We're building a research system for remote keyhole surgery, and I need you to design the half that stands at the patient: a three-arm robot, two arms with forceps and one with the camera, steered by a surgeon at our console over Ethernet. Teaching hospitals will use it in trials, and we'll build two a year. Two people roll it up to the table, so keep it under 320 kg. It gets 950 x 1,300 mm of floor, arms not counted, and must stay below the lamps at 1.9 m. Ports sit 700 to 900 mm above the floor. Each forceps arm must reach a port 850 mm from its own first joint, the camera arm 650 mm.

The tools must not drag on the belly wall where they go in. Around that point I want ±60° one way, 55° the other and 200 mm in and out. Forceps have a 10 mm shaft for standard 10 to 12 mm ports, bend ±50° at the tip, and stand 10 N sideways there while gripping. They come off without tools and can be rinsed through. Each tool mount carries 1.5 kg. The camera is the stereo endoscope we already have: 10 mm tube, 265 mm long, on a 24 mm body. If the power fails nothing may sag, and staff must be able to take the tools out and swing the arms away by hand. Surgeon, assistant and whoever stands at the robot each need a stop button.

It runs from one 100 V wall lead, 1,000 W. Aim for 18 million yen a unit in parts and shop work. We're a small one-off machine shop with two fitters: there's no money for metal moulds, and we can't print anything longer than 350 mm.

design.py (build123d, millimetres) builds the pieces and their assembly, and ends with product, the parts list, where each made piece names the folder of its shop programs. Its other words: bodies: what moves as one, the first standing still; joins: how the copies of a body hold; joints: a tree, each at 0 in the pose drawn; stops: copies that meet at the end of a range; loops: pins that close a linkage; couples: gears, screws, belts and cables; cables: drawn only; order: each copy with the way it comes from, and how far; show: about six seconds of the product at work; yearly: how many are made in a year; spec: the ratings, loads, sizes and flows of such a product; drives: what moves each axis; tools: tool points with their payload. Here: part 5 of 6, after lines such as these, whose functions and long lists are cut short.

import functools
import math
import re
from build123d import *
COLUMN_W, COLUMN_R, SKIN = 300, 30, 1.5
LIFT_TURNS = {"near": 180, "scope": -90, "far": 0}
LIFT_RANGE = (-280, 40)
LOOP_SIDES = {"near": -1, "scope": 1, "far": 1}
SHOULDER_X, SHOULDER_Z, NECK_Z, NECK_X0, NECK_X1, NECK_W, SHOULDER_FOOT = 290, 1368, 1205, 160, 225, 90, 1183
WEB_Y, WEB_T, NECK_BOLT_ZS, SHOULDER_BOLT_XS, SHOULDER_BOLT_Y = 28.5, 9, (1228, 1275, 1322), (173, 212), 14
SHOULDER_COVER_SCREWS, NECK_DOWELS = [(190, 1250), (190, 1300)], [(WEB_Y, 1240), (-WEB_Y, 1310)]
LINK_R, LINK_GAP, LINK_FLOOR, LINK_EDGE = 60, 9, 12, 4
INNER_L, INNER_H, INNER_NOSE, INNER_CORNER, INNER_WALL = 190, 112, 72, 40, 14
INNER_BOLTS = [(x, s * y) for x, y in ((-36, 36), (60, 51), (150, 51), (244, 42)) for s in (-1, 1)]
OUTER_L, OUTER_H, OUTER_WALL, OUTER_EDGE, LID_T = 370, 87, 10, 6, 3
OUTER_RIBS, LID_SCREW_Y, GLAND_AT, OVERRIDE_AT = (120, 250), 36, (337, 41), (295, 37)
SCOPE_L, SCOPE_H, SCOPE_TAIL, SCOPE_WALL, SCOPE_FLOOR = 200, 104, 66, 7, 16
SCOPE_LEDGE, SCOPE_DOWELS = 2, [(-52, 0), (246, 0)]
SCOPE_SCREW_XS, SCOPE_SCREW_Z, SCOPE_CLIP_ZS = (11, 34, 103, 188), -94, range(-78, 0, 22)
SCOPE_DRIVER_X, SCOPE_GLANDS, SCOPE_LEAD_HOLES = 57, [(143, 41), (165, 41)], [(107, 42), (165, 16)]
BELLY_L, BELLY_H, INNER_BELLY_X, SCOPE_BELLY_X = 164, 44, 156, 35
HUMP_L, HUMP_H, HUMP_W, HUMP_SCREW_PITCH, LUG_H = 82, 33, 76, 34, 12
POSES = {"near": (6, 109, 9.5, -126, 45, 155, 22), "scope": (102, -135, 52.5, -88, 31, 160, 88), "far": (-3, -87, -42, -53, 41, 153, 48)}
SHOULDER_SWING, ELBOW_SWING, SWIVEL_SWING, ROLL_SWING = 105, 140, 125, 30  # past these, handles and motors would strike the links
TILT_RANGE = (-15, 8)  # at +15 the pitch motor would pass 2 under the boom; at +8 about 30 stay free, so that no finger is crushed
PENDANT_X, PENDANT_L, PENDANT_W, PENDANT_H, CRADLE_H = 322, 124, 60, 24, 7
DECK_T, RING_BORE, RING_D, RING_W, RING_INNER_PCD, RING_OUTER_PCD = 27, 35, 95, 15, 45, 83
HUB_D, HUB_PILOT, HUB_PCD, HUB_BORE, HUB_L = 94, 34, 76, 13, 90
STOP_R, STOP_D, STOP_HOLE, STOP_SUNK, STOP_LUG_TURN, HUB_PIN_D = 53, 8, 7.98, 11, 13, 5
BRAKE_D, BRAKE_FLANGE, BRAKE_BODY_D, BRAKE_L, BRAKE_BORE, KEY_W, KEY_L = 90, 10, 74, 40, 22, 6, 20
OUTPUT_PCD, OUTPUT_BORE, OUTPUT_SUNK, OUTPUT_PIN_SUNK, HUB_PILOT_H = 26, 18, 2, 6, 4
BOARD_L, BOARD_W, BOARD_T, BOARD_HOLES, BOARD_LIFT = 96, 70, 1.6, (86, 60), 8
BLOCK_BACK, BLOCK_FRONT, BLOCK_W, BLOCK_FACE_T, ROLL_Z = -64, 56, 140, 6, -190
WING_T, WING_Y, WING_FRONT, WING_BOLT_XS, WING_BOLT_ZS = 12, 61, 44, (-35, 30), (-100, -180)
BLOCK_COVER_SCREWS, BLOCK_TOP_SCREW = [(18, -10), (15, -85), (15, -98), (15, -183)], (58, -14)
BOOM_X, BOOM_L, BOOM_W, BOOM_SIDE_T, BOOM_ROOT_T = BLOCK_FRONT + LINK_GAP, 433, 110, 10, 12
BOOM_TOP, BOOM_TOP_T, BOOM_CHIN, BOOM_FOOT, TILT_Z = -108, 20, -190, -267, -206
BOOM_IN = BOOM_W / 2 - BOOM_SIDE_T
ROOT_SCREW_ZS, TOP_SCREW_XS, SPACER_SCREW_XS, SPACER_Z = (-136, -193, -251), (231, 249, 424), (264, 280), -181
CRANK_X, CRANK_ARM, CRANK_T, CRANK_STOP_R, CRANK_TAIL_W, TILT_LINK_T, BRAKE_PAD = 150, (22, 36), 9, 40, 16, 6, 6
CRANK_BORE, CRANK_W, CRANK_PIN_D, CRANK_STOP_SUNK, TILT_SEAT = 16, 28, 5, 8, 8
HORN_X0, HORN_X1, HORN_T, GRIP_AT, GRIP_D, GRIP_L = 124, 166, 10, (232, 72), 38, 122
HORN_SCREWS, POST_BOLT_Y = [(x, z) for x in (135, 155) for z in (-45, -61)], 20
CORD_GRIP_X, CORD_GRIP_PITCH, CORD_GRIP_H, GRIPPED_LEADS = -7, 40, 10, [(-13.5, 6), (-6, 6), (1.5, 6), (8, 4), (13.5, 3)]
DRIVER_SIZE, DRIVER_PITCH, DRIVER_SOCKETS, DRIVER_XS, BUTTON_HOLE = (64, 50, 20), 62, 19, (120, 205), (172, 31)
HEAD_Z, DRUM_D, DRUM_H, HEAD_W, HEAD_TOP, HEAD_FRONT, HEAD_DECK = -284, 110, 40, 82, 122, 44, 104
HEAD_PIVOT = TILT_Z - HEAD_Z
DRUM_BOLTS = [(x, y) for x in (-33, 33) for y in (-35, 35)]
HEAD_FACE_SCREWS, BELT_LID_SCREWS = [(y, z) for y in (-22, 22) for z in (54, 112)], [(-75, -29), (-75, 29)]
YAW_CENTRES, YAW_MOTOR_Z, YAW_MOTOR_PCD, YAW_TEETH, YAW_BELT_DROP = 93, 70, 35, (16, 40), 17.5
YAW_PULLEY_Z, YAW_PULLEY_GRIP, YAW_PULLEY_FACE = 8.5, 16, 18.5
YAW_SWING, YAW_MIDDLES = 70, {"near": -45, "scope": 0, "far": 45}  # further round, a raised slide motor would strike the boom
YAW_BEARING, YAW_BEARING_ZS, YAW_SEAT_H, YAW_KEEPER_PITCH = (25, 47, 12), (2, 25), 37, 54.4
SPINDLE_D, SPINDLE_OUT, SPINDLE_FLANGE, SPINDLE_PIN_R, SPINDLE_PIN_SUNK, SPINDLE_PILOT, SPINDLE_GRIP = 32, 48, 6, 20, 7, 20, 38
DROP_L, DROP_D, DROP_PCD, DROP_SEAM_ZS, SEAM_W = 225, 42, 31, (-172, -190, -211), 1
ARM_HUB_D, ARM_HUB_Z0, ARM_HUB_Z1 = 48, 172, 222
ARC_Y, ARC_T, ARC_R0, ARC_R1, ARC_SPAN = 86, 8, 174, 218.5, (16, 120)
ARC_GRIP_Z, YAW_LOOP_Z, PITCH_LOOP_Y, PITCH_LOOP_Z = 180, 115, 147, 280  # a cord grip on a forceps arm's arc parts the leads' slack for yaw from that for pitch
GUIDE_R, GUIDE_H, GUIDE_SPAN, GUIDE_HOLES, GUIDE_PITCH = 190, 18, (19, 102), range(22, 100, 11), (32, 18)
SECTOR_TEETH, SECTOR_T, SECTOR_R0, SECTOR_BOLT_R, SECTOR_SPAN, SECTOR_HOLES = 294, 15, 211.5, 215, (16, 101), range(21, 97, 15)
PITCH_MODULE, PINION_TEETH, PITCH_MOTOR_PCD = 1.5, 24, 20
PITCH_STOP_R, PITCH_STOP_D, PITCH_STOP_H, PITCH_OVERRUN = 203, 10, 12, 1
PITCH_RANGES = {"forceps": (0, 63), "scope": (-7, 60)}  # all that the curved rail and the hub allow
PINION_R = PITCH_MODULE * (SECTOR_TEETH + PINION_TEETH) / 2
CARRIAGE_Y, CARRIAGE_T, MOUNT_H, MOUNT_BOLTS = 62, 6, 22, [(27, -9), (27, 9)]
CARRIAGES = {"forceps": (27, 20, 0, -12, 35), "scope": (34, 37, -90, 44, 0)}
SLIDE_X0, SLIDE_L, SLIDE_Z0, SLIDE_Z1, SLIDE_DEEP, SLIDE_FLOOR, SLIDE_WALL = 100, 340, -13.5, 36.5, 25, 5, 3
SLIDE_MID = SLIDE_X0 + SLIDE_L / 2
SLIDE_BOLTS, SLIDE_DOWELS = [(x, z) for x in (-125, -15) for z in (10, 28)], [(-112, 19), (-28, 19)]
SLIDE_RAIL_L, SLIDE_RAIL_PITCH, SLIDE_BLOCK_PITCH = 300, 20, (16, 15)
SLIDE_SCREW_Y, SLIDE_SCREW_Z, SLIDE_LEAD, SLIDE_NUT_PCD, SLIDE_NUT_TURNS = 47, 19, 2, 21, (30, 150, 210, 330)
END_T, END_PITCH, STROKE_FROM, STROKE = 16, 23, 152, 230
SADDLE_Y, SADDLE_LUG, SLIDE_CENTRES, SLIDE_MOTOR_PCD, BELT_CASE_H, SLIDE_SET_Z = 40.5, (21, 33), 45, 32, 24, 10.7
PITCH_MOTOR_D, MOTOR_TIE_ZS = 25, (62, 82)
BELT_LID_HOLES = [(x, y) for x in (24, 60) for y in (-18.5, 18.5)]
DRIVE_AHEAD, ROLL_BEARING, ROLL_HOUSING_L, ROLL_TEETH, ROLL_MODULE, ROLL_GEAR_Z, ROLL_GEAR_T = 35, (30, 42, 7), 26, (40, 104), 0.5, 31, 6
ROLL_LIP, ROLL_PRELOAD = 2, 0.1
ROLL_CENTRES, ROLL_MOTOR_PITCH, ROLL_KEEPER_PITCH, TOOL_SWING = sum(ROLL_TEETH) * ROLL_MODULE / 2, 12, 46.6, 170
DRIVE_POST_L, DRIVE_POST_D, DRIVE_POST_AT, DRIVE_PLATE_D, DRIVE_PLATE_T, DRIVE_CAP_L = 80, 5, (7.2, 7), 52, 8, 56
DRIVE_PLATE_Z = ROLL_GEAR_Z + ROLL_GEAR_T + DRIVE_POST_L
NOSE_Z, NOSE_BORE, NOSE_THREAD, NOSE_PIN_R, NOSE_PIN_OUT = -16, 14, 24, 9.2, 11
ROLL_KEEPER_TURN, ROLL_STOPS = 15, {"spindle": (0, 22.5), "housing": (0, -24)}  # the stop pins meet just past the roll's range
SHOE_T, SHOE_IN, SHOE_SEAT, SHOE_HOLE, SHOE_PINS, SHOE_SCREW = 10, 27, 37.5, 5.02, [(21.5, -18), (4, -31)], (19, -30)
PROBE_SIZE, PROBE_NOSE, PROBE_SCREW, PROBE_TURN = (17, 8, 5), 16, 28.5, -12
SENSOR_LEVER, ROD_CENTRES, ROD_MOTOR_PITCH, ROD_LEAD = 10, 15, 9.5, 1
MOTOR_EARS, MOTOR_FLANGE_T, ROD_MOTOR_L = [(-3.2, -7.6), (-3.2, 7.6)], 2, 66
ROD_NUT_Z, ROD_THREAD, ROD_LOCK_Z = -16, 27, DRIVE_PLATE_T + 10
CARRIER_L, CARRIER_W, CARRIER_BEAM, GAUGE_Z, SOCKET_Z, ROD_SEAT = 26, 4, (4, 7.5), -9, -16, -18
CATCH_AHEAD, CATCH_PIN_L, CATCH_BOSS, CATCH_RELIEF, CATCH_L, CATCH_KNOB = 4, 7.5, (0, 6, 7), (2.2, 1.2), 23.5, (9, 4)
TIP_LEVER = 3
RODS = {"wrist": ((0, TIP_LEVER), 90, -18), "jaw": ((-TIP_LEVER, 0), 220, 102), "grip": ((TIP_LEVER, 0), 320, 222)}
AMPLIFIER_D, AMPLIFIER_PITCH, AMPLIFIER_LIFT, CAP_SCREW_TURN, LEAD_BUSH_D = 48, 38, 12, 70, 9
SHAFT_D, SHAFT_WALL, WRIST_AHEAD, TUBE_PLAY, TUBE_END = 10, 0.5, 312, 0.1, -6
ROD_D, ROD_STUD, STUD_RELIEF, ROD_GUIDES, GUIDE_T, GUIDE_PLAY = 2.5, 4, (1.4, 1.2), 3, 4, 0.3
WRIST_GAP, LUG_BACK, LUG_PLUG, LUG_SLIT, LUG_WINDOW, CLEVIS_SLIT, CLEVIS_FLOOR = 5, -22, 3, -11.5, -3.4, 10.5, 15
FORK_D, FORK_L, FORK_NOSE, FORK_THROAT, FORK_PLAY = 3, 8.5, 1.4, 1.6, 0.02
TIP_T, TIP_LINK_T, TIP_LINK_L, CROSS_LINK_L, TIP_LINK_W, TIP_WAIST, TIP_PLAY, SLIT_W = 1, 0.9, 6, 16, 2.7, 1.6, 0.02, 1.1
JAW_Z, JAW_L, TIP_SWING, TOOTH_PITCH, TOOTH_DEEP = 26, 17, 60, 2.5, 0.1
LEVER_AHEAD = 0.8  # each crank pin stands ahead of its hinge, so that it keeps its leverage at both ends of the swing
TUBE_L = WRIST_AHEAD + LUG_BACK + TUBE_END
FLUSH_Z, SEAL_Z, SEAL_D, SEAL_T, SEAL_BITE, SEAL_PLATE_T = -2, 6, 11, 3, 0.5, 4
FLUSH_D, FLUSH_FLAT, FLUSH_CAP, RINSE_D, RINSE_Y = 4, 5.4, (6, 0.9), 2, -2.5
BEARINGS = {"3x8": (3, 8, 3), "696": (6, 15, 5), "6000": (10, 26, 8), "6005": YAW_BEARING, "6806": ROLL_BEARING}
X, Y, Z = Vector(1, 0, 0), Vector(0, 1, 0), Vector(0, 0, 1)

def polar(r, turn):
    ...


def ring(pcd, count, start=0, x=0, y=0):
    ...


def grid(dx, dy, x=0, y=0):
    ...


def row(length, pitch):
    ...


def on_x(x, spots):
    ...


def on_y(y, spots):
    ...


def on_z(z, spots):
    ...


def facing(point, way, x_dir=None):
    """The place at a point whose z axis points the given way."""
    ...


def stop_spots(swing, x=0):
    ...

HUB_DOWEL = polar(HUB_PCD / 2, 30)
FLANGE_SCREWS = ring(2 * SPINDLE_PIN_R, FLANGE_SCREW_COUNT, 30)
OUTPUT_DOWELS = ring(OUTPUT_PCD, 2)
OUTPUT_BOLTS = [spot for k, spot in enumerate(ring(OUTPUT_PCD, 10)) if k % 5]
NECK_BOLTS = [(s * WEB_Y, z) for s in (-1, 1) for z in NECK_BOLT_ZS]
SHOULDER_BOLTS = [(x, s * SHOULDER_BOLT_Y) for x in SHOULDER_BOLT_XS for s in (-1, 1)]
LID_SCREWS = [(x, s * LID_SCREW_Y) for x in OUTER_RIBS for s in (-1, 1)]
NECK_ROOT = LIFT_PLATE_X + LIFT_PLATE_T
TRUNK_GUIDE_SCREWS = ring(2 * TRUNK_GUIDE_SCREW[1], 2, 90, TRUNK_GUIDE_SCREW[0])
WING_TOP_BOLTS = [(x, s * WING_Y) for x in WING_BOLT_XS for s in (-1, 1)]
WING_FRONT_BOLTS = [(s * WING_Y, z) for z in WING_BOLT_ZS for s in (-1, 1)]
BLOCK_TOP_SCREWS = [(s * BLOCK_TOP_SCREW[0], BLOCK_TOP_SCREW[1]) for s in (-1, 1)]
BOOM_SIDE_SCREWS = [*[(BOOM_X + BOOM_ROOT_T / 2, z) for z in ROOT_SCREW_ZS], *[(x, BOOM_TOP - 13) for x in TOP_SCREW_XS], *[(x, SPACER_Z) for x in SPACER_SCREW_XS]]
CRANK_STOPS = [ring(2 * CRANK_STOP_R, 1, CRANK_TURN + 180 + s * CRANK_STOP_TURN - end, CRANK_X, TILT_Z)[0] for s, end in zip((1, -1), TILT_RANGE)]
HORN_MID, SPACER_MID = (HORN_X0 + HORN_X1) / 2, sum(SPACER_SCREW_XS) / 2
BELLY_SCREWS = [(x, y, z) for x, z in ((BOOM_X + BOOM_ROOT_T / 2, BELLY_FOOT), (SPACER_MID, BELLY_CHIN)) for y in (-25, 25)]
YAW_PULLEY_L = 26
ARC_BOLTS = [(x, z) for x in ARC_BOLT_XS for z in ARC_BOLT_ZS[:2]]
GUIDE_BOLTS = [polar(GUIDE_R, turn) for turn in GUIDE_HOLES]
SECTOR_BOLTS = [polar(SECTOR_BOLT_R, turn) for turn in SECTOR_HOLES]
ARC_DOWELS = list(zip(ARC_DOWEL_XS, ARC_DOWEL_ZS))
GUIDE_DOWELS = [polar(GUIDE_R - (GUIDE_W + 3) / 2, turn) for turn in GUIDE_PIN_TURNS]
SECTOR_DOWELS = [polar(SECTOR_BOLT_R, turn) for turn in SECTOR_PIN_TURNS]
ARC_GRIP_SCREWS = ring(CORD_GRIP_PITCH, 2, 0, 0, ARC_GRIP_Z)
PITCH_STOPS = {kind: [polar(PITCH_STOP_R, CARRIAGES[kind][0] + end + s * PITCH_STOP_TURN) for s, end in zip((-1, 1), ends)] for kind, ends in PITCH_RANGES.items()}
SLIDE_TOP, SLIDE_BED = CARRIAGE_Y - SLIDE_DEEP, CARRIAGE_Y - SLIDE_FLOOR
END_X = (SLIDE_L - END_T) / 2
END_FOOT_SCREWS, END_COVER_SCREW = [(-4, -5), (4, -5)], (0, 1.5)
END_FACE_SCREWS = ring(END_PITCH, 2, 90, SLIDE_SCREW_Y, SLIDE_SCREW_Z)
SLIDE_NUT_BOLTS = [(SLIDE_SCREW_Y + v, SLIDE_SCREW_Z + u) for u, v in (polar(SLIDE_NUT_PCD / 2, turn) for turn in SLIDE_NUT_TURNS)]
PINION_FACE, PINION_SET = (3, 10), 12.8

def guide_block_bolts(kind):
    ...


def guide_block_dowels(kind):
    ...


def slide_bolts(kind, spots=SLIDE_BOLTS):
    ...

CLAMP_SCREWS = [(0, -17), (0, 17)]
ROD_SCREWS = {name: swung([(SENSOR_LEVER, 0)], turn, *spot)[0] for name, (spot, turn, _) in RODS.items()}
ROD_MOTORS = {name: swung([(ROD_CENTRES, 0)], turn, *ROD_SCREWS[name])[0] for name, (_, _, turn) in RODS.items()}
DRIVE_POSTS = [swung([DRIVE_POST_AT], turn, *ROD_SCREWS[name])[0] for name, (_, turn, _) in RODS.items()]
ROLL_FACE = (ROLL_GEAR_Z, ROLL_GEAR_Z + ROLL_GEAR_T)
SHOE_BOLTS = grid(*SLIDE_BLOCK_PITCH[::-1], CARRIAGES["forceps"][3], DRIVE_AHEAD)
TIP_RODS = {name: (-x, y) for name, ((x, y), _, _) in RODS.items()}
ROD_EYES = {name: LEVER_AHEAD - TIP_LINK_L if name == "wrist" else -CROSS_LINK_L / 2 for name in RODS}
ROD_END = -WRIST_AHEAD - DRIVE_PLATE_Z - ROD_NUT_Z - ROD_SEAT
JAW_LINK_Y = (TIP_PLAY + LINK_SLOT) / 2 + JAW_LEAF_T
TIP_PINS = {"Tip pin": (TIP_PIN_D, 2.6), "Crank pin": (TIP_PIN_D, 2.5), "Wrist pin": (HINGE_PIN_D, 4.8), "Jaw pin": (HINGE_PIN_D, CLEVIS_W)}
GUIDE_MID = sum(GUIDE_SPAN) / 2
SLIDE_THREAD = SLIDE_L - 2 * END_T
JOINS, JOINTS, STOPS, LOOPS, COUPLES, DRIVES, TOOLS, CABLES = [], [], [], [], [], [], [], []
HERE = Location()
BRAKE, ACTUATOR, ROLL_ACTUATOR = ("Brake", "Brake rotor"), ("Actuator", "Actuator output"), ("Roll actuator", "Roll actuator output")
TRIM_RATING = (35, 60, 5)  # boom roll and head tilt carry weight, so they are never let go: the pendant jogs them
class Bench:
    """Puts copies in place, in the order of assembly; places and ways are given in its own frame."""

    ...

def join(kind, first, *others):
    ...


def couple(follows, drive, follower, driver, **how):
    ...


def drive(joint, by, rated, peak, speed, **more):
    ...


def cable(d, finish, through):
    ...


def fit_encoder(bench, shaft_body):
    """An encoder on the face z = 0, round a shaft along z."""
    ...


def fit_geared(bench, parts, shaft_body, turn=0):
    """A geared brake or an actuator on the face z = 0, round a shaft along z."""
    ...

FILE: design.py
def deck_joint(bench, deck, hub_body, hub_turn, parts=BRAKE):
    """Bearing, hub, and brake or actuator in a deck. Gives that unit's two parts, and the deck, whose lug is the stop."""
    rotor = bench.at(Rot(0, 0, hub_turn), hub_body)
    bench.unit([("Joint outer ring",), ("Joint inner ring", Rot(0, 0, hub_turn), hub_body)], Z, 25)
    bench.screws("Screw M4x20", on_z(-4.4, ring(RING_OUTER_PCD, 8, 22.5)))
    hub = rotor.aside()
    name = hub.put("Joint hub")
    dowel = hub.locating_pins("5x12", on_z(OUTPUT_PIN_SUNK - DECK_T - OUTPUT_SUNK, OUTPUT_DOWELS), -Z, name)
    hub.clocking_pin("5x12", (*HUB_DOWEL, LINK_GAP - 7), name)
    bench.fit(hub, name.lower().replace("-", " "), Z, 110)
    rotor.screws("Screw M4x16", on_z(LINK_GAP - 4.5, ring(RING_INNER_PCD, 8)))
    pair = fit_geared(bench.at(facing((0, 0, -DECK_T), -Z)), parts, hub_body, -hub_turn)
    join("press", pair[1], dowel)
    rotor.screws("Screw M4x50", on_z(LINK_GAP + HUB_PILOT_H, OUTPUT_BOLTS))
    return pair, deck


def stop_pins(bench, link, swing):
    return bench.dowels("Stop pin 8x18", on_z(STOP_SUNK, stop_spots(swing)), -Z, link)

def bolt_to_hub(bench):
    bench.screws("Screw M6x20", on_z(LINK_FLOOR, ring(HUB_PCD, 6)))


def room_for(joint):
    """Before a joint is run from end to end, its arm is stretched, and the other two are swung aside and lowered."""
    own, moves = joint.split()[0], {}
    for arm, pose in POSES.items():
        angles = (0, 0, 0) if arm == own else ({"near": -80, "far": 80, "scope": 90 if own == "near" else -90}[arm], 0)
        if joint == f"{arm} elbow":
            *angles, moves[f"{arm} yaw"] = {"near": (20, 0, 0, 70), "scope": (-5, 0, 0, 0), "far": (-5, 0, -20, -70)}[arm]
        moves.update({f"{arm} {name}": angle - drawn for name, angle, drawn in zip(("shoulder", "elbow", "swivel"), angles, pose)})
        moves[f"{arm} lift"] = LIFT_RANGE[arm == own]
    return {name: move for name, move in moves.items() if move and name != joint}


def set_up_joint(bench, name, on, moves, swing, turn, lug, pins, **more):
    bench.joint(name, "hinge", on, moves, Z, (-swing - turn, swing - turn), after=room_for(name), **more)
    STOPS.extend({"joint": name, "at": s * swing - turn, "between": [lug, pin]} for s, pin in zip((1, -1), pins))


def fit_hump(bench, piece, x, z, way):
    bench.put(piece, facing((x, 0, z), way), way)
    for s in (-1, 1):
        bench.screws("Button screw M3x8", [(x + u, s * HUMP_W / 2, z + way.Z * LUG_H / 2) for u, _ in ring(HUMP_SCREW_PITCH, 2)], Y * s)


def build_links(lift, arm):
    """Shoulder, inner link and outer link; gives their benches and the swivel's stop pins."""
    shoulder_turn, elbow_turn = POSES[arm][:2]
    carriage = lift.at(body=f"{arm} shoulder")
    shoulder = carriage.aside(Pos(SHOULDER_X, 0, SHOULDER_Z))
    inner = shoulder.at(Pos(0, 0, LINK_GAP) * Rot(0, 0, shoulder_turn), f"{arm} inner link")
    elbow = inner.at(Pos(INNER_L, 0, INNER_H))
    outer = elbow.at(Pos(0, 0, LINK_GAP) * Rot(0, 0, elbow_turn), f"{arm} outer link")

    neck = carriage.aside()
    neck.locating_pins("5x16", on_x(NECK_ROOT + 9, NECK_DOWELS), -X, neck.put("Shoulder neck"))  # the webs' ends are left bare of paint
    guide = neck.at(Pos(0, LOOP_SIDES[arm] * WEB_Y, NECK_Z))
    guide.put("Trunk guide", way=-Z, travel=15)
    guide.screws("Screw M3x8", on_z(-3, TRUNK_GUIDE_SCREWS), -Z)
    carriage.fit(neck, f"{arm} neck", X, 60)
    carriage.screws("Screw M5x50", on_x(NECK_ROOT + 38, NECK_BOLTS), X)
    brake, lug = deck_joint(shoulder, shoulder.put("Shoulder deck"), inner.body, shoulder_turn)

    link = inner.aside()
    pins = stop_pins(link, link.put("Inner link"), SHOULDER_SWING)
    fit_hump(link, "Cable hump", INNER_BELLY_X, 0, -Z)
    inner.fit(link, inner.body, travel=60)
    bolt_to_hub(inner)
    set_up_joint(shoulder, f"{arm} shoulder", shoulder.body, inner.body, SHOULDER_SWING, shoulder_turn, lug, pins, holds_by=brake)
    deck = elbow.aside()
    brake, lug = deck_joint(deck, deck.put("Inner deck", Pos(-INNER_L, 0)), outer.body, elbow_turn)
    inner.fit(deck, f"{arm} elbow deck")
    inner.screws("Screw M5x30", on_z(INNER_H - 7, INNER_BOLTS))

    link = outer.aside()
    name = link.put("Outer link")
    pins, swivel_pins = stop_pins(link, name, ELBOW_SWING), stop_pins(link.at(Pos(OUTER_L, 0)), name, SWIVEL_SWING)
    spots = grid(*BOARD_HOLES, OUTER_L / 2)
    link.several("Board spacer", [Pos(p) for p in on_z(LINK_FLOOR, spots)], travel=90)
    link.put("Brake board", Pos(OUTER_L / 2, 0, LINK_FLOOR + BOARD_LIFT), travel=90)
    link.screws("Screw M3x6", on_z(LINK_FLOOR + BOARD_LIFT + BOARD_T, spots))
    link.put("Gland", facing(on_y(-LINK_R, [GLAND_AT])[0], -Y), -Y, 15)
    link.put("Override switch", facing(on_y(LINK_R, [OVERRIDE_AT])[0], Y), Y, 40)
    outer.fit(link, outer.body, travel=30)
    bolt_to_hub(outer)
    set_up_joint(elbow, f"{arm} elbow", inner.body, outer.body, ELBOW_SWING, elbow_turn, lug, pins, holds_by=brake)
    return shoulder, inner, outer, swivel_pins[::-1]


def hang_arm(lift, shoulder, arm):
    """The arm, built on the bench, goes onto its neck."""
    carriage = lift.at(body=shoulder.body)
    carriage.fit(shoulder, f"{arm} arm", X, 700)
    carriage.screws("Screw M8x35", on_z(SHOULDER_Z - 9, SHOULDER_BOLTS))
    carriage.put("Shoulder cover", Pos(SHOULDER_X, 0, SHOULDER_Z), -Z, 170)
    for s in (-1, 1):
        carriage.screws("Screw M4x12", on_y(s * (LINK_R - 11), SHOULDER_COVER_SCREWS), Y * s)
        carriage.round_about(Y * s * 30, Z * -400)


def close_outer_link(outer, arm):
    """The lid with its cradle. The pendant only lies there: it is taken in the hand to set the arm."""
    lid, place = outer.aside(), Pos(PENDANT_X, 0, OUTER_H) * Rot(0, 0, POSES[arm][6])
    lid.put("Outer lid", Pos(0, 0, OUTER_H - LID_T))
    lid.put("Pendant cradle", place)
    lid.at(place).screws("Button screw M4x12", [(0, 0, CRADLE_H - 3)])
    lid.at(place).put("Lock nut M4", facing((0, 0, -LID_T), -Z), -Z, 12)
    outer.fit(lid, f"{arm} lid", Z, 20)
    outer.screws("Button screw M4x10", on_z(OUTER_H, LID_SCREWS))
    pendant = outer.at(place * Pos(0, 0, CRADLE_H), f"{arm} pendant")
    pendant.unit([("Pendant",), ("Pendant cap",), ("Pendant boot",), ("Pendant keys",)])
    pendant.joint(pendant.body, "slide", outer.body, pendant.body, Z, (0, 150), loose=True)
    return pendant


def yaw_spindle(bench, housing, yoke, turn):
    """Bearings, spindle and belt wheel in their housing; gives the wheel."""
    rotor = bench.at(Rot(0, 0, turn), yoke)
    between = Pos(0, 0, YAW_BEARING_ZS[0] + YAW_BEARING[2])
    lower = bench.bearing("6005", (0, 0, YAW_BEARING_ZS[0]), Z, housing, yoke)
    bench.put("Outer spacer", between)
    rotor.put("Inner spacer", between)
    upper = bench.bearing("6005", (0, 0, YAW_BEARING_ZS[1]), Z, housing, yoke)
    bench.screws("Button screw M5x8", on_z(YAW_SEAT_H, ring(YAW_KEEPER_PITCH, 2, 90)))
    join("press", rotor.put("Yaw spindle", way=-Z, travel=150), lower, upper)
    rotor.put("Key", Pos(6.5, 0, YAW_SEAT_H + 12), X, 8)
    wheel = rotor.put("Yaw wheel", Pos(0, 0, YAW_SEAT_H), travel=100)
    rotor.put("Spindle nut", Pos(0, 0, YAW_SEAT_H + YAW_PULLEY_L), travel=80)
    return wheel


def yaw_motor(bench, arm):
    """Gives the motor's two parts."""
    motor, rotor = bench.at(facing((-YAW_CENTRES, 0, YAW_MOTOR_Z), -Z)), f"{arm} yaw rotor"
    case, _, _, shaft = motor.unit([("Yaw motor",), ("Yaw motor brake",), ("Yaw motor encoder",), ("Yaw motor shaft", HERE, rotor)], -Z, 80)
    motor.screws("Flange screw M3x12", on_z(6, ring(YAW_MOTOR_PCD, 4, 45)))
    motor.rotor(rotor, axis=-Z)
    return case, shaft


def yaw_axis(bench, arm, turn, by, wheel):
    """The endless belt goes over the free spindle, and the pulley into its loop; the pulley finds the motor's shaft as the spindle's housing goes home."""
    band = bench.put("Yaw belt", Pos(0, 0, YAW_MOTOR_Z - YAW_BELT_DROP) * Rot(0, 0, 180), Z, 90)
    pulley_name = bench.put("Yaw pulley", facing((-YAW_CENTRES, 0, YAW_MOTOR_Z - YAW_PULLEY_Z), -Z), body=f"{arm} yaw rotor")
    bench.round_about(X * 30, Z * 40)
    bench.joint(f"{arm} yaw", "hinge", bench.body, f"{arm} arc", Z, [YAW_MIDDLES[arm] + s * YAW_SWING - turn for s in (-1, 1)], after=room_for(f"{arm} yaw"))
    couple(f"{arm} yaw rotor", f"{arm} yaw", pulley_name, wheel, belt=band)
    drive(f"{arm} yaw", by, 10, 15, 60, brake=True)  # the belt sets the peak


def fix_yaw_pulley(bench, arm):
    bench.screws("Flange screw M5x12", [(-YAW_CENTRES, 0, YAW_MOTOR_Z - YAW_PULLEY_Z - YAW_PULLEY_GRIP)], -Z, f"{arm} yaw rotor")


def yaw_turn(arm):
    return (POSES[arm][3] - LIFT_TURNS[arm] - sum(POSES[arm][:3]) + 180) % 360 - 180


def build_scope_link(outer, pins):
    turn = POSES["scope"][2]
    link = outer.aside(Pos(OUTER_L, 0, -LINK_GAP) * Rot(0, 0, turn), "scope link")
    head = link.at(Pos(SCOPE_L, 0, -SCOPE_H))
    name = link.put("Scope link")
    join("glue", name, *link.several("Lead bush", [Pos(p) for p in on_z(-DRIVE_PLATE_T, SCOPE_LEAD_HOLES)], travel=20))
    brake, lug = deck_joint(link, name, outer.body, -turn)
    by = yaw_motor(head, "scope")
    floor = head.aside()
    plate = floor.put("Scope floor", Pos(-SCOPE_L, 0))
    floor.at(Pos(-SCOPE_L, 0)).locating_pins("5x16", on_z(SCOPE_FLOOR - 10, SCOPE_DOWELS), Z, plate)
    wheel = yaw_spindle(floor, plate, "scope arc", yaw_turn("scope"))
    floor.put("Servo driver", Pos(SCOPE_DRIVER_X - SCOPE_L, 0, SCOPE_FLOOR))
    floor.screws("Screw M3x8", on_z(SCOPE_FLOOR + 2, ring(DRIVER_PITCH, 2, 90, SCOPE_DRIVER_X - SCOPE_L)))
    floor.several("Gland", [Pos(x - SCOPE_L, y, SCOPE_FLOOR) for x, y in SCOPE_GLANDS], travel=20)
    yaw_axis(floor, "scope", yaw_turn("scope"), by, wheel)
    link.fit(floor, "scope floor", -Z, 140)
    fix_yaw_pulley(head, "scope")
    for s in (-1, 1):
        link.screws("Screw M4x10", [(x, s * (LINK_R - 4), SCOPE_SCREW_Z) for x in SCOPE_SCREW_XS], Y * s)
    fit_encoder(head.at(Pos(0, 0, HEAD_DECK)), "scope arc")
    fit_hump(link, "Encoder hump", SCOPE_L - 6, 0, Z)
    fit_hump(link, "Cable hump", SCOPE_BELLY_X, -SCOPE_H, -Z)
    outer.fit(link, "scope link", -Z, 30)
    bolt_to_hub(outer.at(Pos(OUTER_L, 0)))
    set_up_joint(link, "scope swivel", outer.body, link.body, SWIVEL_SWING, turn, lug, pins, holds_by=brake)
    return Bench(head.frame, head.body, outer.steps)


def build_wrist_block(outer, arm, pins):
    turn, boom_body = POSES[arm][2], f"{arm} boom"
    block = outer.aside(Pos(OUTER_L, 0, -LINK_GAP) * Rot(0, 0, turn), f"{arm} block")
    brake, lug = deck_joint(block, block.put("Wrist deck"), outer.body, -turn)
    set_up_joint(block, f"{arm} swivel", outer.body, block.body, SWIVEL_SWING, turn, lug, pins, holds_by=brake)
    block.several("Wrist wing", [Pos(0, s * WING_Y) for s in (-1, 1)], -Z)
    block.screws("Screw M5x30", on_z(-7, WING_TOP_BOLTS))
    face = block.aside(facing((BLOCK_FRONT, 0, ROLL_Z), X))
    by, lug = deck_joint(face, face.put("Roll deck"), boom_body, 0, ROLL_ACTUATOR)
    block.fit(face, f"{arm} roll deck", X, 110)
    block.screws("Screw M5x16", on_x(BLOCK_FRONT - 6, WING_FRONT_BOLTS), X)
    block.screws("Button screw M4x12", on_x(BLOCK_FRONT, BLOCK_TOP_SCREWS), X)
    block.put("Wrist cover", way=-X, travel=130)
    for s in (-1, 1):
        block.screws("Button screw M4x10", on_y(s * BLOCK_W / 2, BLOCK_COVER_SCREWS), Y * s)
    root = face.aside(Pos(0, 0, LINK_GAP), boom_body)
    set_up_joint(face, f"{arm} boom roll", block.body, boom_body, ROLL_SWING, 0, lug, stop_pins(root, root.put("Boom root"), ROLL_SWING))
    drive(f"{arm} boom roll", by, *TRIM_RATING, brake=True)
    block.fit(root, f"{arm} boom root", X, 30)
    bolt_to_hub(Bench(root.frame, boom_body, block.steps))
    outer.fit(block, f"{arm} wrist block", -Z, 30)
    bolt_to_hub(outer.at(Pos(OUTER_L, 0)))
    return Bench(block.frame, boom_body, outer.steps)


def build_head(boom, arm):
    head = boom.aside(Pos(BOOM_L, 0, HEAD_Z), f"{arm} head")
    head.put("Head case")
    inner_wall, eye = 6 - HEAD_W / 2, (CRANK_ARM[0], HEAD_PIVOT + CRANK_ARM[1])
    head.put("Tilt link", facing(on_y(inner_wall + 0.2, [eye])[0], Y, -X), Z, 40, f"{arm} tilt link")
    head.put("Link pin", facing(on_y(inner_wall, [eye])[0], Y), Y, 16)
    head.screws("Flange screw M5x12", on_y(-HEAD_W / 2, [eye]), -Y)
    head.joint(f"{arm} tilt link", "hinge", head.body, f"{arm} tilt link", Y, at=on_y(inner_wall + 3, [eye])[0])
    by = yaw_motor(head, arm)
    drum = head.aside()
    wheel = yaw_spindle(drum, drum.put("Head drum"), f"{arm} arc", yaw_turn(arm))
    yaw_axis(drum, arm, yaw_turn(arm), by, wheel)
    head.fit(drum, f"{arm} drum", -Z, 100)
    fix_yaw_pulley(head, arm)
    head.screws("Screw M4x45", on_z(5, DRUM_BOLTS), -Z)
    head.put("Head lid", Pos(0, 0, DRUM_H), -Z)
    head.screws("Button screw M3x6", on_z(DRUM_H - SKIN, BELT_LID_SCREWS), -Z)
    fit_encoder(head.at(Pos(0, 0, HEAD_DECK)), f"{arm} arc")
    head.put("Head face", Pos(HEAD_FRONT, 0), X)
    head.screws("Button screw M3x6", on_x(HEAD_FRONT + SKIN, HEAD_FACE_SCREWS), X)
    return head


def build_handle(top, arm):
    """Horns and grip; the grip points away from the endoscope."""
    top.put("Handle post")
    top.screws("Screw M8x25", [(HORN_MID, s * POST_BOLT_Y, BOOM_TOP - BOOM_TOP_T + 9) for s in (-1, 1)], -Z)
    out = Y if arm == "far" else -Y
    for s, piece in ((1, "Left horn"), (-1, "Right horn")):
        top.put(piece, Pos(0, s * (BOOM_IN - HORN_T / 2)), Y * s)
        top.screws("Screw M5x16", on_y(s * (BOOM_IN - 5), HORN_SCREWS), Y * s)
    bar = top.at(facing(on_y(0, [GRIP_AT])[0], out))
    bar.put("Grip spacer", way=X)
    bar.put("Grip plug", facing((0, 0, -BOOM_IN), -Z), -Z)
    bar.put("Grip", Pos(0, 0, BOOM_IN))
    bar.put("Release button", Pos(0, 0, BOOM_IN + GRIP_L))
    return bar


def build_boom(boom, arm):
    crank_body, head_body, pad_y = f"{arm} tilt crank", f"{arm} head", BOOM_IN - BRAKE_PAD
    left, right = boom.aside(), boom.aside()
    sides = left.put("Left boom side", Pos(0, BOOM_IN)), right.put("Right boom side", Pos(0, -BOOM_IN))
    axis = left.at(facing((CRANK_X, pad_y, TILT_Z), -Y))
    spindle = axis.aside()  # each bearing is pressed onto its journal first, and then slips into its seat
    shaft = spindle.put("Tilt shaft", facing((0, 0, 0), -Z), body=crank_body)
    join("press", shaft, spindle.bearing("6000", (0, 0, 0), -Z, sides[0], crank_body))
    spindle.put("Key", Pos(BRAKE_BORE / 2 - 3.5, 0, 15), X, 10, crank_body)
    axis.fit(spindle, f"{arm} tilt shaft", Z, 20)
    by = fit_geared(axis, ACTUATOR, crank_body)
    arm_way, across = Vector(CRANK_ARM[0], 0, CRANK_ARM[1]).normalized(), Vector(-CRANK_ARM[1], 0, CRANK_ARM[0]).normalized()
    crank = left.put("Tilt crank", facing((CRANK_X, 1 - BOOM_IN, TILT_Z), Y, arm_way), -Y, 30, crank_body)
    join("press", shaft, left.put("Spring pin 5x28", facing(Vector(CRANK_X, 1 + CRANK_T / 2 - BOOM_IN, TILT_Z) + across * CRANK_W / 2, across, Y), across, 30, crank_body))
    join("press", shaft, left.bearing("6000", (CRANK_X, -BOOM_IN, TILT_Z), -Y, sides[1], crank_body))
    boom.fit(left, f"{arm} boom side", Y, 110)
    boom.screws("Screw M4x16", on_y(BOOM_W / 2 - 4, BOOM_SIDE_SCREWS[:3]), Y)

    head = build_head(boom, arm)
    boom.fit(head, f"{arm} head", X, 350)
    eye = (CRANK_X + CRANK_ARM[0], TILT_Z + CRANK_ARM[1])
    boom.put("Link pin", facing(on_y(1 + CRANK_T - BOOM_IN, [eye])[0], Y), Y, 16, crank_body)
    boom.screws("Flange screw M5x12", on_y(4 - BOOM_IN, [eye]), -Y, crank_body)
    pins = right.dowels("Stop pin 8x18", on_y(-BOOM_IN - CRANK_STOP_SUNK, CRANK_STOPS), Y, sides[1])
    boom.fit(right, f"{arm} boom cheek", -Y, 30)
    boom.screws("Screw M4x16", on_y(4 - BOOM_W / 2, BOOM_SIDE_SCREWS[:3]), -Y)
    for s, side in zip((1, -1), sides):
        ear = boom.aside()
        bush = ear.put("Pivot bush", facing((BOOM_L, s * (HEAD_W / 2 - 3), TILT_Z), Y * s), body=head_body)
        join("press", bush, ear.bearing("6000", (BOOM_L, s * BOOM_W / 2, TILT_Z), -Y * s, side, head_body))
        boom.fit(ear, bush.lower().replace("-", " "), Y * s, 25)
        boom.screws("Button screw M6x25", [(BOOM_L, s * (HEAD_W / 2 + 15.5), TILT_Z)], Y * s, head_body)

    top = boom.aside()
    join("glue", top.put("Boom top", Pos(0, 0, BOOM_TOP)), top.put("Lead bush", Pos(*BUTTON_HOLE, BOOM_TOP - DRIVE_PLATE_T), travel=20))
    bar = build_handle(top, arm)
    top.several("Servo driver", [facing((x, 0, BOOM_TOP - BOOM_TOP_T), -Z) for x in DRIVER_XS], -Z)
    top.screws("Screw M3x8", on_z(BOOM_TOP - BOOM_TOP_T - 2, [spot for x in DRIVER_XS for spot in ring(DRIVER_PITCH, 2, 90, x)]), -Z)
    boom.fit(top, f"{arm} boom top", Z, 140)
    boom.screws("Screw M5x25", [(BOOM_X + BOOM_ROOT_T / 2, s * 20, BOOM_TOP - 6) for s in (-1, 1)])
    spacer = boom.aside(Pos(SPACER_MID, 0, SPACER_Z))
    spacer.put("Boom spacer")
    spacer.put("Cord grip", Pos(CORD_GRIP_X, 0, 6))
    spacer.screws("Screw M3x20", on_z(6 + CORD_GRIP_H, ring(CORD_GRIP_PITCH, 2, 90, CORD_GRIP_X)))
    boom.fit(spacer, f"{arm} boom spacer", -Z, 60)
    for s in (-1, 1):
        boom.screws("Screw M4x12", on_y(s * (BOOM_W / 2 - 4), BOOM_SIDE_SCREWS[3:]), Y * s)
    boom.put("Boom belly", way=-Z)
    boom.screws("Button screw M3x6", [(x, y, z - SKIN) for x, y, z in BELLY_SCREWS], -Z)

    boom.joint(f"{arm} tilt", "hinge", boom.body, crank_body, Y, TILT_RANGE, (CRANK_X, 0, TILT_Z), after=room_for(f"{arm} tilt"))
    drive(f"{arm} tilt", by, *TRIM_RATING, brake=True)
    boom.joint(f"{arm} head pivot", "hinge", boom.body, head_body, Y, at=(BOOM_L, 0, TILT_Z))
    boom.loop(f"{arm} tilt link", crank_body, on_y(CRANK_T + 4 - BOOM_IN, [eye])[0], Y)
    STOPS.extend({"joint": f"{arm} tilt", "at": end, "between": [crank, pin]} for end, pin in zip(TILT_RANGE, pins))
    return Bench(head.frame, head.body, boom.steps), bar


def build_slide(slide, arm, side, block_x):
    """The insertion slide with its screw, belt and motor; the frame's origin is on the shaft's plane, beside the rail's middle."""
    saddle_body, screw_body, rotor = f"{arm} saddle", f"{arm} slide screw", f"{arm} slide rotor"
    out, hand = Y * side, Rot(0, 0, 0 if side > 0 else 180)
    slide.put("Slide channel", hand)
    bed = slide.at(facing((0, side * SLIDE_BED, 0), -out, X))
    _, runner = bed.unit([("Slide rail",), ("Slide runner", Pos(block_x, 0), saddle_body)])
    bed.rail_screws("Screw M3x6", [(x, 0, 3) for x in row(SLIDE_RAIL_L, SLIDE_RAIL_PITCH)], Z, lambda p: abs(p[0] - block_x) < 25, {runner: X * 60})

    spindle = slide.aside()
    axis = spindle.at(facing((0, side * SLIDE_SCREW_Y, SLIDE_SCREW_Z), X))
    nut_x, end = block_x + SADDLE_LUG[1], SLIDE_THREAD / 2
    screw, nut = axis.unit([("Slide screw", Pos(0, 0, end), screw_body), ("Slide nut", Pos(0, 0, nut_x), saddle_body)])
    spindle.put("Far saddle" if side > 0 else "Near saddle", Pos(block_x, 0), -X, 100, saddle_body)
    spindle.screws("Screw M3x10", [(nut_x + 4, side * y, z) for y, z in SLIDE_NUT_BOLTS], X, saddle_body)
    for s in (-1, 1):
        block = spindle.aside()
        name = block.put("Slide block", Pos(s * END_X, 0) * hand)
        for face in (-1, 1) if s > 0 else (1,):
            join("press", screw, block.bearing("696", (s * END_X + face * (END_T / 2 - 5), side * SLIDE_SCREW_Y, SLIDE_SCREW_Z), X * face, name, screw_body))
        spindle.fit(block, name.lower().replace("-", " "), X * s, 45)
    axis.put("Slide lock nut", Pos(0, 0, SLIDE_L / 2), travel=30, body=screw_body)
    slide.fit(spindle, f"{arm} slide screw", -out, 40)
    slide.screws("Screw M3x8", [(s * END_X + x, side * (CARRIAGE_Y - 3), z) for s in (-1, 1) for x, z in END_FOOT_SCREWS], out)

    lean = side * CARRIAGES["scope" if arm == "scope" else "forceps"][4]
    tail = slide.at(facing((SLIDE_L / 2, side * SLIDE_SCREW_Y, SLIDE_SCREW_Z), X))
    case = tail.at(Rot(0, 0, -lean))
    case.put("Belt case")
    tail.screws("Screw M3x10", on_z(4, ring(END_PITCH, 2)))
    motor = case.at(Pos(SLIDE_CENTRES, 0))
    by = motor.unit([("Slide motor",), ("Slide motor shaft", HERE, rotor), ("Slide motor plug",)], -Z, 30)[:2]
    motor.screws("Flange screw M3x8", on_z(4, ring(SLIDE_MOTOR_PCD, 4, 45)))
    wheels, band = case.belt_set("Slide", Pos(0, 0, 18), motor.at(Pos(0, 0, 7), rotor), tail.at(Pos(0, 0, 7), screw_body), set_screw=("Set screw M3x5", [(7, 0, SLIDE_SET_Z - 7)], X))
    motor.rotor(rotor)
    tail.rotor(screw_body)
    couple(screw_body, f"{arm} insertion", screw, nut, ratio=-360 / SLIDE_LEAD, unit=True)
    couple(rotor, screw_body, *wheels, belt=band)
    case.put("Belt lid", Pos(0, 0, BELT_CASE_H))
    case.screws("Button screw M3x6", on_z(BELT_CASE_H + SKIN, BELT_LID_HOLES))
    slide.put("Slide cover", hand, -out, 10)
    slide.screws("Button screw M3x6", [(s * END_X, side * (SLIDE_TOP - SKIN), END_COVER_SCREW[1]) for s in (-1, 1)], -out)
    start = STROKE_FROM - SLIDE_MID - block_x
    slide.joint(f"{arm} insertion", "slide", slide.body, saddle_body, X, (start, start + STROKE), (block_x, side * SLIDE_SCREW_Y, 0))
    drive(f"{arm} insertion", by, 150, 300, 100, brake=True)
    return motor


def build_manipulator(head, arm):
    """Arc, pitch carriage and slide under a yaw spindle. Gives the benches of arc, carriage, pitch motor and slide motor."""
    scope, side = arm == "scope", -1 if arm == "near" else 1
    kind, out, (rise, block_at) = "scope" if scope else "forceps", Y * side, POSES[arm][4:6]
    block_turn, pinion_turn, mount_turn, rail_z, _ = CARRIAGES[kind]
    pivot = head.at(Pos(0, 0, -SPINDLE_OUT - ARM_HUB_Z1 - DROP_L * scope) * Rot(0, 0, yaw_turn(arm)), f"{arm} arc")
    tool = pivot.at(Rot(0, -rise, 0), f"{arm} carriage")

    def toward(turn):
        return X.rotate(Axis.Y, -turn)

    middle = Pos(0, 0, (ARM_HUB_Z0 + ARM_HUB_Z1) / 2)
    hub, top = pivot.aside(), ARM_HUB_Z1 + DROP_L * scope
    name = hub.put("Drop tube", Pos(0, 0, top)) if scope else hub.put("Arm hub", middle * Rot(0 if side > 0 else 180, 0, 0))
    hub.clocking_pin("4x12", (SPINDLE_PIN_R, 0, top - SPINDLE_PIN_SUNK), name)
    pivot.fit(hub, f"{arm} hub", -Z, 20)
    pivot.screws("Screw M10x55", [(0, 0, top - SPINDLE_GRIP)], -Z)
    for spot in FLANGE_SCREWS:
        pivot.screws("Screw M3x12", on_z(top + SPINDLE_FLANGE, [spot]))
        pivot.round_about(Z * 14, Vector(spot) * 2)
    if scope:
        pivot.put("Scope hub", middle, -Z, 20)
        pivot.screws("Screw M4x35", on_z(ARM_HUB_Z0 + 21, ring(DROP_PCD, 4, 45)), -Z)
    arc = pivot.aside()
    name, back = arc.put("Arc", Pos(0, side * (ARC_Y + ARC_T / 2))), side * (ARC_Y + ARC_T)
    arc.dowels("Dowel 3x10", on_y(back, GUIDE_DOWELS), -out, name)
    for size, spots in (("3x16", SECTOR_DOWELS), ("4x14", ARC_DOWELS)):
        arc.locating_pins(size, on_y(back, spots), -out, name)
    _, block = arc.unit([("Pitch rail", facing(out * ARC_Y, -out, toward(GUIDE_MID))), ("Pitch block", facing(out * ARC_Y, -out, toward(rise + block_turn)), tool.body)], -out)
    here = toward(rise + block_turn) * GUIDE_R
    arc.rail_screws("Screw M3x12", on_y(side * (ARC_Y - 6), GUIDE_BOLTS), -out, lambda p: math.hypot(p[0] - here.X, p[2] - here.Z) < 27, {block: toward(rise + block_turn - 17) * GUIDE_R - here})
    wheel = arc.put("Gear sector", facing(out * (ARC_Y - SECTOR_T / 2), -Y, X), -out)
    arc.screws("Screw M3x20", on_y(side * (ARC_Y + ARC_T), SECTOR_BOLTS), out)
    arc.several("Pitch stop", [facing(p, -out) for p in on_y(side * ARC_Y, PITCH_STOPS[kind])], -out, 20)  # the block meets these while it is still on its rail, the pinion in mesh and the carriage clear of the hub
    arc.screws("Screw M4x20", on_y(side * (ARC_Y - PITCH_STOP_H), PITCH_STOPS[kind]), -out)
    pivot.fit(arc, f"{arm} arc", out, 30)
    pivot.screws("Screw M5x16", on_y(side * (ARC_Y + ARC_T), ARC_BOLTS), out)
    if not scope:
        pivot.put("Cord grip", facing((0, back, ARC_GRIP_Z), out, Z * side), out, 20)
        pivot.screws("Screw M3x16", on_y(back + side * CORD_GRIP_H, ARC_GRIP_SCREWS), out)

    carriage, rotor, face_y = tool.aside(), f"{arm} pitch rotor", side * (CARRIAGE_Y + CARRIAGE_T)
    slide_motor = build_slide(carriage.at(Pos(SLIDE_MID, 0, rail_z)), arm, side, block_at - SLIDE_MID)
    if scope:
        name = carriage.put("Scope guide", Pos(SLIDE_X0, 0), -X)
        join("glue", name, carriage.put("Guide bush", facing((SLIDE_X0 - 6, 0, 0), X), X, 15))
        carriage.put("Scope clamp", Pos(block_at, 0), -out, body="scope saddle")
        carriage.screws("Screw M3x20", on_y(SADDLE_Y - 11, grid(*SLIDE_BLOCK_PITCH, block_at, rail_z)), -Y, "scope saddle")
    else:
        carriage.put("Slide nose", Pos(SLIDE_X0, side * SLIDE_SCREW_Y, rail_z), -X)
    carriage.screws("Screw M3x12", [(SLIDE_X0 - (6 if scope else 3), side * y, rail_z + z) for y, z in END_FACE_SCREWS], -X)
    plate = carriage.put("Scope carriage" if scope else "Forceps carriage", Pos(0, side * (CARRIAGE_Y + CARRIAGE_T / 2)), out)
    carriage.locating_pins("3x10", on_y(face_y, slide_bolts(kind, SLIDE_DOWELS)), -out, plate, through=True)
    carriage.dowels("Dowel 3x10", on_y(side * CARRIAGE_Y, guide_block_dowels(kind)), out, plate)
    carriage.screws("Button screw M4x10", on_y(face_y, slide_bolts(kind)), out)
    centre = Vector(on_y(face_y, [polar(PINION_R, pinion_turn)])[0])
    stub = carriage.bearing("696", centre - out * 5, out, plate, rotor)
    tool.fit(carriage, f"{arm} carriage", -out, 30)
    tool.screws("Screw M4x10", on_y(side * CARRIAGE_Y, guide_block_bolts(kind)), -out)

    mount = tool.aside(facing(centre, out, toward(pinion_turn + mount_turn)))
    mesh = (rise + pinion_turn) * SECTOR_TEETH / 360 % 1
    spin = Rot(0, 0, -side * (180 - mount_turn + (mesh - 0.5) * 360 / PINION_TEETH))
    mount.put("Pitch mount")
    face, motor = facing((0, 0, MOUNT_H), -Z), "Angle motor" if scope else "Pitch motor"
    by = mount.unit([(motor, face), (f"{motor} shaft", spin * face, rotor), *([] if scope else [("Pitch motor plug", face)])])[:2]
    mount.screws("Screw M3x8", on_z(MOUNT_H - 4, ring(PITCH_MOTOR_PCD, 3, 60)), -Z)
    if not scope:
        ties = [mount.copy("Motor tie", Pos(0, 0, MOUNT_H + z)) for z in MOTOR_TIE_ZS]
        mount.steps.append({"put": ties, "in_place": "tied"})
        join("tie", by[0], *ties)
    pinion = mount.put("Pitch pinion", spin, -Z, 30, rotor)
    mount.at(spin).screws("Set screw M4x4", [(6.4, 0, PINION_SET)], X, rotor)
    join("press", pinion, stub)
    tool.fit(mount, f"{arm} pitch drive", out, 40)
    Bench(mount.frame, tool.body, tool.steps).screws("Screw M4x20", on_z(MOUNT_H - 7.5, MOUNT_BOLTS))
    pivot.joint(f"{arm} pitch", "hinge", pivot.body, tool.body, -Y, [turn - rise for turn in PITCH_RANGES[kind]], out * (ARC_Y - 9), after=room_for(f"{arm} pitch"))
    tool.rotor(rotor, centre, -Y)
    couple(rotor, f"{arm} pitch", pinion, wheel, ratio=SECTOR_TEETH / PINION_TEETH)
    drive(f"{arm} pitch", by, 16, 24, 60, brake=True)
    return pivot, tool, mount, slide_motor


def fit_endoscope(tool):
    saddle = tool.at(Pos(POSES["scope"][5], 0), "scope saddle")
    name = saddle.unit([("Endoscope",), ("Camera head",)], X, 330)[0]
    join("clamp", name, "Scope clamp-1", saddle.put("Clamp cap", way=-Y, travel=30))
    saddle.screws("Thumb screw M4x20", on_y(-12, CLAMP_SCREWS), -Y)  # half a turn by hand frees the endoscope
    TOOLS.append({"on": name, "at": saddle.point(), "payload_kg": 1.5})
    return saddle

def build_forceps(barrel, arm):
    """The link-driven forceps: one rod bends the clevis, and two work the jaws through links that cross the wrist."""
    tip = barrel.aside(facing((0, 0, -WRIST_AHEAD), -Z, -X))
    clevis_body, crank_z = f"{arm} clevis", JAW_Z + LEVER_AHEAD
    eyes = {name: Vector(*spot, ROD_EYES[name]) for name, spot in TIP_RODS.items()}

    def pin(bench, middle, way, into, body, piece="Tip pin"):
        join("press", into, bench.put(piece, facing(Vector(middle) - way * TIP_PINS[piece][1] / 2, way), way, 10, body))

    def link(bench, piece, name, eye, axis, on, to, way):
        """A link forward from a pin on one body to a pin on another."""
        body = f"{arm} {name} link"
        bench.put(piece, facing(eye - axis * TIP_LINK_T / 2, axis), way, 8, body)
        tip.joint(body, "hinge", on, body, axis, at=eye)
        tip.loop(body, to, eye + Z * (TIP_LINK_L if piece == "Tip link" else CROSS_LINK_L), axis)

    for name, eye in eyes.items():
        tip.joint(f"{arm} {name} rod", "slide", barrel.body, f"{arm} {name} rod", -Z, at=eye)
    lug, wrist, rod_body = tip.put("Wrist lug"), tip.aside(), f"{arm} wrist rod"
    clevis = wrist.put("Clevis", body=clevis_body)
    link(wrist, "Tip link", "wrist", eyes["wrist"], X, rod_body, clevis_body, -Z)
    pin(wrist, eyes["wrist"] + Z * TIP_LINK_L, X, clevis, clevis_body)
    pin(wrist, eyes["wrist"], X, wrist.put("Rod fork", Pos(eyes["wrist"]), -Z, 8, rod_body), rod_body)
    tip.fit(wrist, clevis_body, Z, 20)
    pin(tip, (0, 0, 0), X, clevis, clevis_body, "Wrist pin")
    jaws = tip.aside()
    for name, s in (("jaw", 1), ("grip", -1)):
        side, slider_body, jaw_body = tip.aside(), f"{arm} {name} slider", f"{arm} {name}"
        rear, front = eyes[name] + Z * CROSS_LINK_L, Vector(TIP_LEVER, s * JAW_LINK_Y, crank_z - TIP_LINK_L)
        slider = side.put(f"{name.title()} slider", Pos(rear), body=slider_body)
        link(side, "Cross link", name, eyes[name], X * s, f"{arm} {name} rod", slider_body, -Z)
        pin(side, rear, X * s, slider, slider_body)
        link(side, "Tip link", f"{name} front", front, Y * s, slider_body, jaw_body, Z)
        pin(side, front, Y * s, slider, slider_body, "Crank pin")
        jaw = side.put("Jaw" if s > 0 else "Grip jaw", Pos(0, 0, JAW_Z), Z, 8, jaw_body)
        pin(side, front + Z * TIP_LINK_L, Y * s, jaw, jaw_body, "Crank pin")
        jaws.fit(side, jaw_body, Y * s, 10)
        tip.joint(slider_body, "slide", clevis_body, slider_body, Z, at=rear)
    tip.fit(jaws, f"{arm} jaws", Z, 40)
    pin(tip, (0, 0, JAW_Z), Y, clevis, clevis_body, "Jaw pin")
    for name, s in (("jaw", 1), ("grip", -1)):
        pin(tip, eyes[name], X * s, tip.put("Rod fork", Pos(eyes[name]), -Z, 25, f"{arm} {name} rod"), f"{arm} {name} rod")
    for name, eye in eyes.items():
        tip.put("Wrist rod" if name == "wrist" else "Push rod", Pos(eye - Z * FORK_L) * Rot(0, 0, -RODS[name][1]), -Z, 20, f"{arm} {name} rod")
    shaft, tube_z = tip.aside(), LUG_BACK - TUBE_L
    tube = shaft.put("Forceps tube", Pos(0, 0, tube_z))
    for k in range(1, ROD_GUIDES + 1):  # laser spots through the tube's wall
        join("weld", tube, shaft.put("Rod guide", Pos(0, 0, tube_z + k * TUBE_L / (ROD_GUIDES + 1)), Z, 240))
    rear = Bench(barrel.frame, barrel.body, shaft.steps)
    hub = rear.put("Forceps hub", travel=40)
    rear.dowels("Dowel 2x14", [(NOSE_PIN_R, 0, NOSE_Z - 3)], Z, hub)
    tip.fit(shaft, f"{arm} forceps shaft", -Z, -ROD_END)
    join("weld", tube, lug, hub)  # laser seams
    rear = Bench(barrel.frame, barrel.body, tip.steps)
    rear.put("Rod seal", Pos(0, 0, SEAL_Z), travel=90)
    join("press", hub, rear.put("Seal plate", Pos(0, 0, SEAL_Z + SEAL_T), travel=90))
    rear.put("Union nut", way=-Z, travel=360)  # it stays on the forceps
    join("press", hub, rear.put("Flush plug", facing((0, -FLUSH_FLAT, FLUSH_Z), -Y), -Y, 10))
    tip.joint(f"{arm} wrist", "hinge", barrel.body, clevis_body, X, (-TIP_SWING, TIP_SWING))
    tip.joint(f"{arm} jaw", "hinge", clevis_body, f"{arm} jaw", Y, (-TIP_SWING, TIP_SWING), (0, 0, JAW_Z), after={f"{arm} grip": 1})  # both jaws swing together at any opening
    tip.joint(f"{arm} grip", "hinge", f"{arm} jaw", f"{arm} grip", -Y, (0, TIP_SWING), (0, 0, JAW_Z))
    TOOLS.append({"on": jaw, "at": tip.point((0, 0, JAW_Z + JAW_L)), "payload_kg": 1})
    return tip


def build_rod_drives(barrel, arm):
    """Three motors, belts, ball screws and gauged carriers on one plate; their current is limited to what the tip's pins bear."""
    plate = barrel.aside(Pos(0, 0, DRIVE_PLATE_Z))
    housing, t = plate.put("Motor plate"), DRIVE_PLATE_T
    join("glue", housing, plate.put("Lead bush", travel=12))
    for name, (_, screw_turn, motor_turn) in RODS.items():
        rod, screw_body, rotor = (f"{arm} {name} {part}" for part in ("rod", "screw", "rotor"))
        axis, motor = plate.at(Pos(*ROD_SCREWS[name]) * Rot(0, 0, screw_turn)), plate.at(Pos(*ROD_MOTORS[name]) * Rot(0, 0, motor_turn))
        spindle = axis.aside()  # each bearing is pressed on by its inner ring, with the screw's free end on the anvil; the carrier follows
        screw, nut = spindle.unit([("Rod screw", HERE, screw_body), ("Rod nut", Pos(0, 0, ROD_NUT_Z), rod)])
        join("press", screw, spindle.bearing("3x8", (0, 0, 0), Z, housing, screw_body))
        plate.fit(spindle, screw_body, -Z, 80)
        join("press", screw, axis.bearing("3x8", (0, 0, t - BEARINGS["3x8"][2]), Z, housing, screw_body))
        beam = axis.aside(Pos(0, 0, ROD_NUT_Z) * Rot(0, 0, 180), rod)
        join("glue", beam.put("Rod carrier", way=-Z, travel=20), beam.put("Strain gauge", Pos(CARRIER_BEAM[1], 0, GAUGE_Z), X, 10))
        plate.fit(beam, f"{arm} {name} carrier", -Z, 80)
        flanged = motor.aside(Pos(0, 0, -MOTOR_FLANGE_T))
        flanged.put("Motor flange", Pos(0, 0, MOTOR_FLANGE_T))
        by = flanged.unit([("Rod motor",), ("Rod motor shaft", HERE, rotor)], -Z, 30)
        flanged.screws("Screw M1.6x5", on_z(MOTOR_FLANGE_T, ring(ROD_MOTOR_PITCH, 2, 90)))
        plate.fit(flanged, f"{arm} {name} motor", -Z, 90)
        seats = ((motor, rotor, 0.3), (axis, screw_body, 0))
        wheels, band = plate.belt_set("Rod", Pos(*ROD_SCREWS[name], t + 7.6) * Rot(0, 0, motor_turn), *[bench.at(Pos(0, 0, t + lift), body) for bench, body, lift in seats])
        for bench, body, lift in seats:
            bench.screws("Set screw M2x3", [(4.2, 0, t + lift + 2.8)], X, body)
            bench.rotor(body)
        axis.put("Lock nut M3", Pos(0, 0, ROD_LOCK_Z), Z, 8, screw_body)
        motor.screws("Screw M2x10", on_z(t, MOTOR_EARS))
        couple(screw_body, rod, screw, nut, ratio=-360 / ROD_LEAD, unit=True)
        couple(rotor, screw_body, *wheels, belt=band)
        drive(f"{arm} {name}", by, *((0.55, 0.58) if name == "wrist" else (0.32, 0.36)), 90, **({} if name == "wrist" else {"with": f"{arm} {'wrist' if name == 'jaw' else 'jaw'}"}))
    return plate


def build_forceps_drive(tool, arm):
    side = -1 if arm == "near" else 1
    saddle = tool.at(facing((POSES[arm][5] - DRIVE_AHEAD, 0, 0), X, Y), f"{arm} saddle")
    barrel_body, rotor = f"{arm} barrel", f"{arm} roll rotor"
    housing = saddle.aside()
    name = housing.put("Far roll housing" if side > 0 else "Near roll housing")
    rings = [housing.bearing("6806", (0, 0, ROLL_LIP), Z, name, barrel_body, ROLL_PRELOAD)]
    housing.put("Outer roll spacer", Pos(0, 0, ROLL_LIP + ROLL_BEARING[2]))
    housing.put("Inner roll spacer", Pos(0, 0, ROLL_LIP + ROLL_BEARING[2] + ROLL_PRELOAD), body=barrel_body)
    rings.append(housing.bearing("6806", (0, 0, ROLL_HOUSING_L - ROLL_BEARING[2]), Z, name, barrel_body))
    housing.screws("Button screw M3x6", on_z(ROLL_HOUSING_L, ring(ROLL_KEEPER_PITCH, 2, side * ROLL_KEEPER_TURN)))
    housing.dowels("Dowel 3x10", on_z(ROLL_HOUSING_L - 5.5, [ROLL_STOPS["housing"]]), Z, name)
    motor = housing.at(Pos(0, ROLL_CENTRES, 0))
    spin, face = Rot(0, 0, 90 + 180 / ROLL_TEETH[0]), Pos(0, 0, ROLL_HOUSING_L - 4)
    by = motor.unit([("Roll motor", face), ("Roll motor shaft", spin * face, rotor)], -Z)
    motor.screws("Screw M2x8", on_z(ROLL_HOUSING_L, ring(ROLL_MOTOR_PITCH, 2)))
    pinion = motor.put("Roll pinion", spin, Z, 20, rotor)
    motor.at(spin).screws("Set screw M2x3", [(4.2, 0, ROLL_FACE[1] + 2.5)], X, rotor)

    barrel = saddle.aside(body=barrel_body)
    spindle = barrel.put("Roll spindle")
    barrel.dowels("Dowel 3x8", on_z(ROLL_GEAR_Z + 5, [ROLL_STOPS["spindle"]]), -Z, spindle)
    barrel.several("Drive post", [Pos(p) for p in on_z(ROLL_FACE[1], DRIVE_POSTS)])
    barrel.fit(build_rod_drives(barrel, arm), f"{arm} rod drives")
    barrel.screws("Screw M3x12", on_z(DRIVE_PLATE_Z + DRIVE_PLATE_T - 3.5, DRIVE_POSTS))
    cap = barrel.aside(Pos(0, 0, DRIVE_PLATE_Z))
    cap.put("Drive cap")
    cap.put("Gland", Pos(0, 0, DRIVE_CAP_L), travel=15)
    under = cap.at(facing((0, 0, DRIVE_CAP_L - 6), -Z))
    under.several("Amplifier spacer", [Pos(*spot) for spot in ring(AMPLIFIER_PITCH, 2)])
    under.put("Amplifier board", Pos(0, 0, AMPLIFIER_LIFT))
    under.screws("Screw M3x6", on_z(AMPLIFIER_LIFT + BOARD_T, ring(AMPLIFIER_PITCH, 2)))
    barrel.fit(cap, f"{arm} drive cap", Z, 30)
    for x, y in ring(DRIVE_PLATE_D + 3, 3, CAP_SCREW_TURN):
        barrel.screws("Countersunk screw M2x6", [(x, y, DRIVE_PLATE_Z + DRIVE_PLATE_T / 2)], Vector(x, y).normalized())
    housing.fit(barrel, f"{arm} barrel", Z, 70)
    join("press", spindle, *rings)
    barrel = housing.at(body=barrel_body)
    barrel.put("Lock ring", way=-Z, travel=25)
    barrel.fit(build_forceps(barrel, arm), f"{arm} forceps", -Z, 110)  # changed without tools: the union nut and the three catch screws
    for name, (spot, turn, _) in RODS.items():
        way = Vector(*polar(1, turn))
        barrel.put("Catch screw", facing(Vector(*spot, DRIVE_PLATE_Z + ROD_NUT_Z + ROD_SEAT - CATCH_AHEAD) - way * CARRIER_W / 2, way), way, 25, f"{arm} {name} rod")
    shoe = saddle.aside()
    shoe.locating_pins("5x24", [(side * x, y, -SHOE_T) for x, y in SHOE_PINS], Z, shoe.put("Far tool shoe" if side > 0 else "Near tool shoe"))
    probe = shoe.at(Pos(0, 0, -SHOE_T) * Rot(0, 0, 90 + side * (PROBE_TURN - 90)))
    probe.put("Forceps switch", way=-Z, travel=10)
    probe.screws("Screw M3x12", [(PROBE_SCREW, 0, -PROBE_SIZE[2])], -Z)
    saddle.fit(shoe, f"{arm} tool shoe", -X * side, 20)
    saddle.screws("Screw M3x12", on_x(side * SHOE_SEAT, SHOE_BOLTS), -X * side)
    saddle.fit(housing, f"{arm} tool drive")
    saddle.round_about(Z * 250, -X * side * 120)
    saddle.screws("Thumb screw M4x20", [(side * SHOE_SCREW[0], SHOE_SCREW[1], -SHOE_T)], -Z)
    saddle.joint(f"{arm} tool roll", "hinge", saddle.body, barrel_body, Z, (-TOOL_SWING, TOOL_SWING), (0, 0, ROLL_HOUSING_L / 2))
    saddle.rotor(rotor, (0, ROLL_CENTRES, ROLL_HOUSING_L))
    couple(rotor, f"{arm} tool roll", pinion, spindle, ratio=-ROLL_TEETH[1] / ROLL_TEETH[0])
    drive(f"{arm} tool roll", by, 0.5, 0.8, 180)
    TOOLS.append({"on": spindle, "at": saddle.point(), "payload_kg": 1.5})
    return saddle


# ======================================================================== Cables

GREY, BLUE, CORD, CREAM, EARTH, YELLOW = "grey plastic", "#27365c plastic", "black rubber", "#d8d2bd plastic", "#9db52a plastic", "yellow plastic"
LEAD_D, WIRE_D, TRUNK_OFF, LEAD_OFF, LOOP_Z = 4, 3, -2.2, 3.6, 985


def lay(d, finish, *runs, bend=3.5, before=()):
    """A cable along the corners of its runs (bench, point, ...), rounded to so many diameters where there is room."""
    corners = [(bench.body, Vector(bench.point(p))) for bench, *points in runs for p in points]
    legs = [b - a for (_, a), (_, b) in zip(corners, corners[1:])]
    wants = [0, *[bend * d * math.tan(math.radians(a.get_angle(b)) / 2) for a, b in zip(legs, legs[1:])], 0]
    shares = [min(1, leg.length / max(a + b, 1e-6)) for leg, a, b in zip(legs, wants, wants[1:])]
    through = [(*corners[0], legs[0])]
    for k, (body, corner) in enumerate(corners[1:], 1):
        run = wants[k] * min(shares[k - 1:k + 1])
        for leg, s in zip(legs[k - 1:k + 1], (-1, 1)):
            point = corner + leg.normalized() * s * run
            if (point - through[-1][1]).length > d / 4:
                through.append((body, point, leg))
    cable(d, finish, [*before, *through])
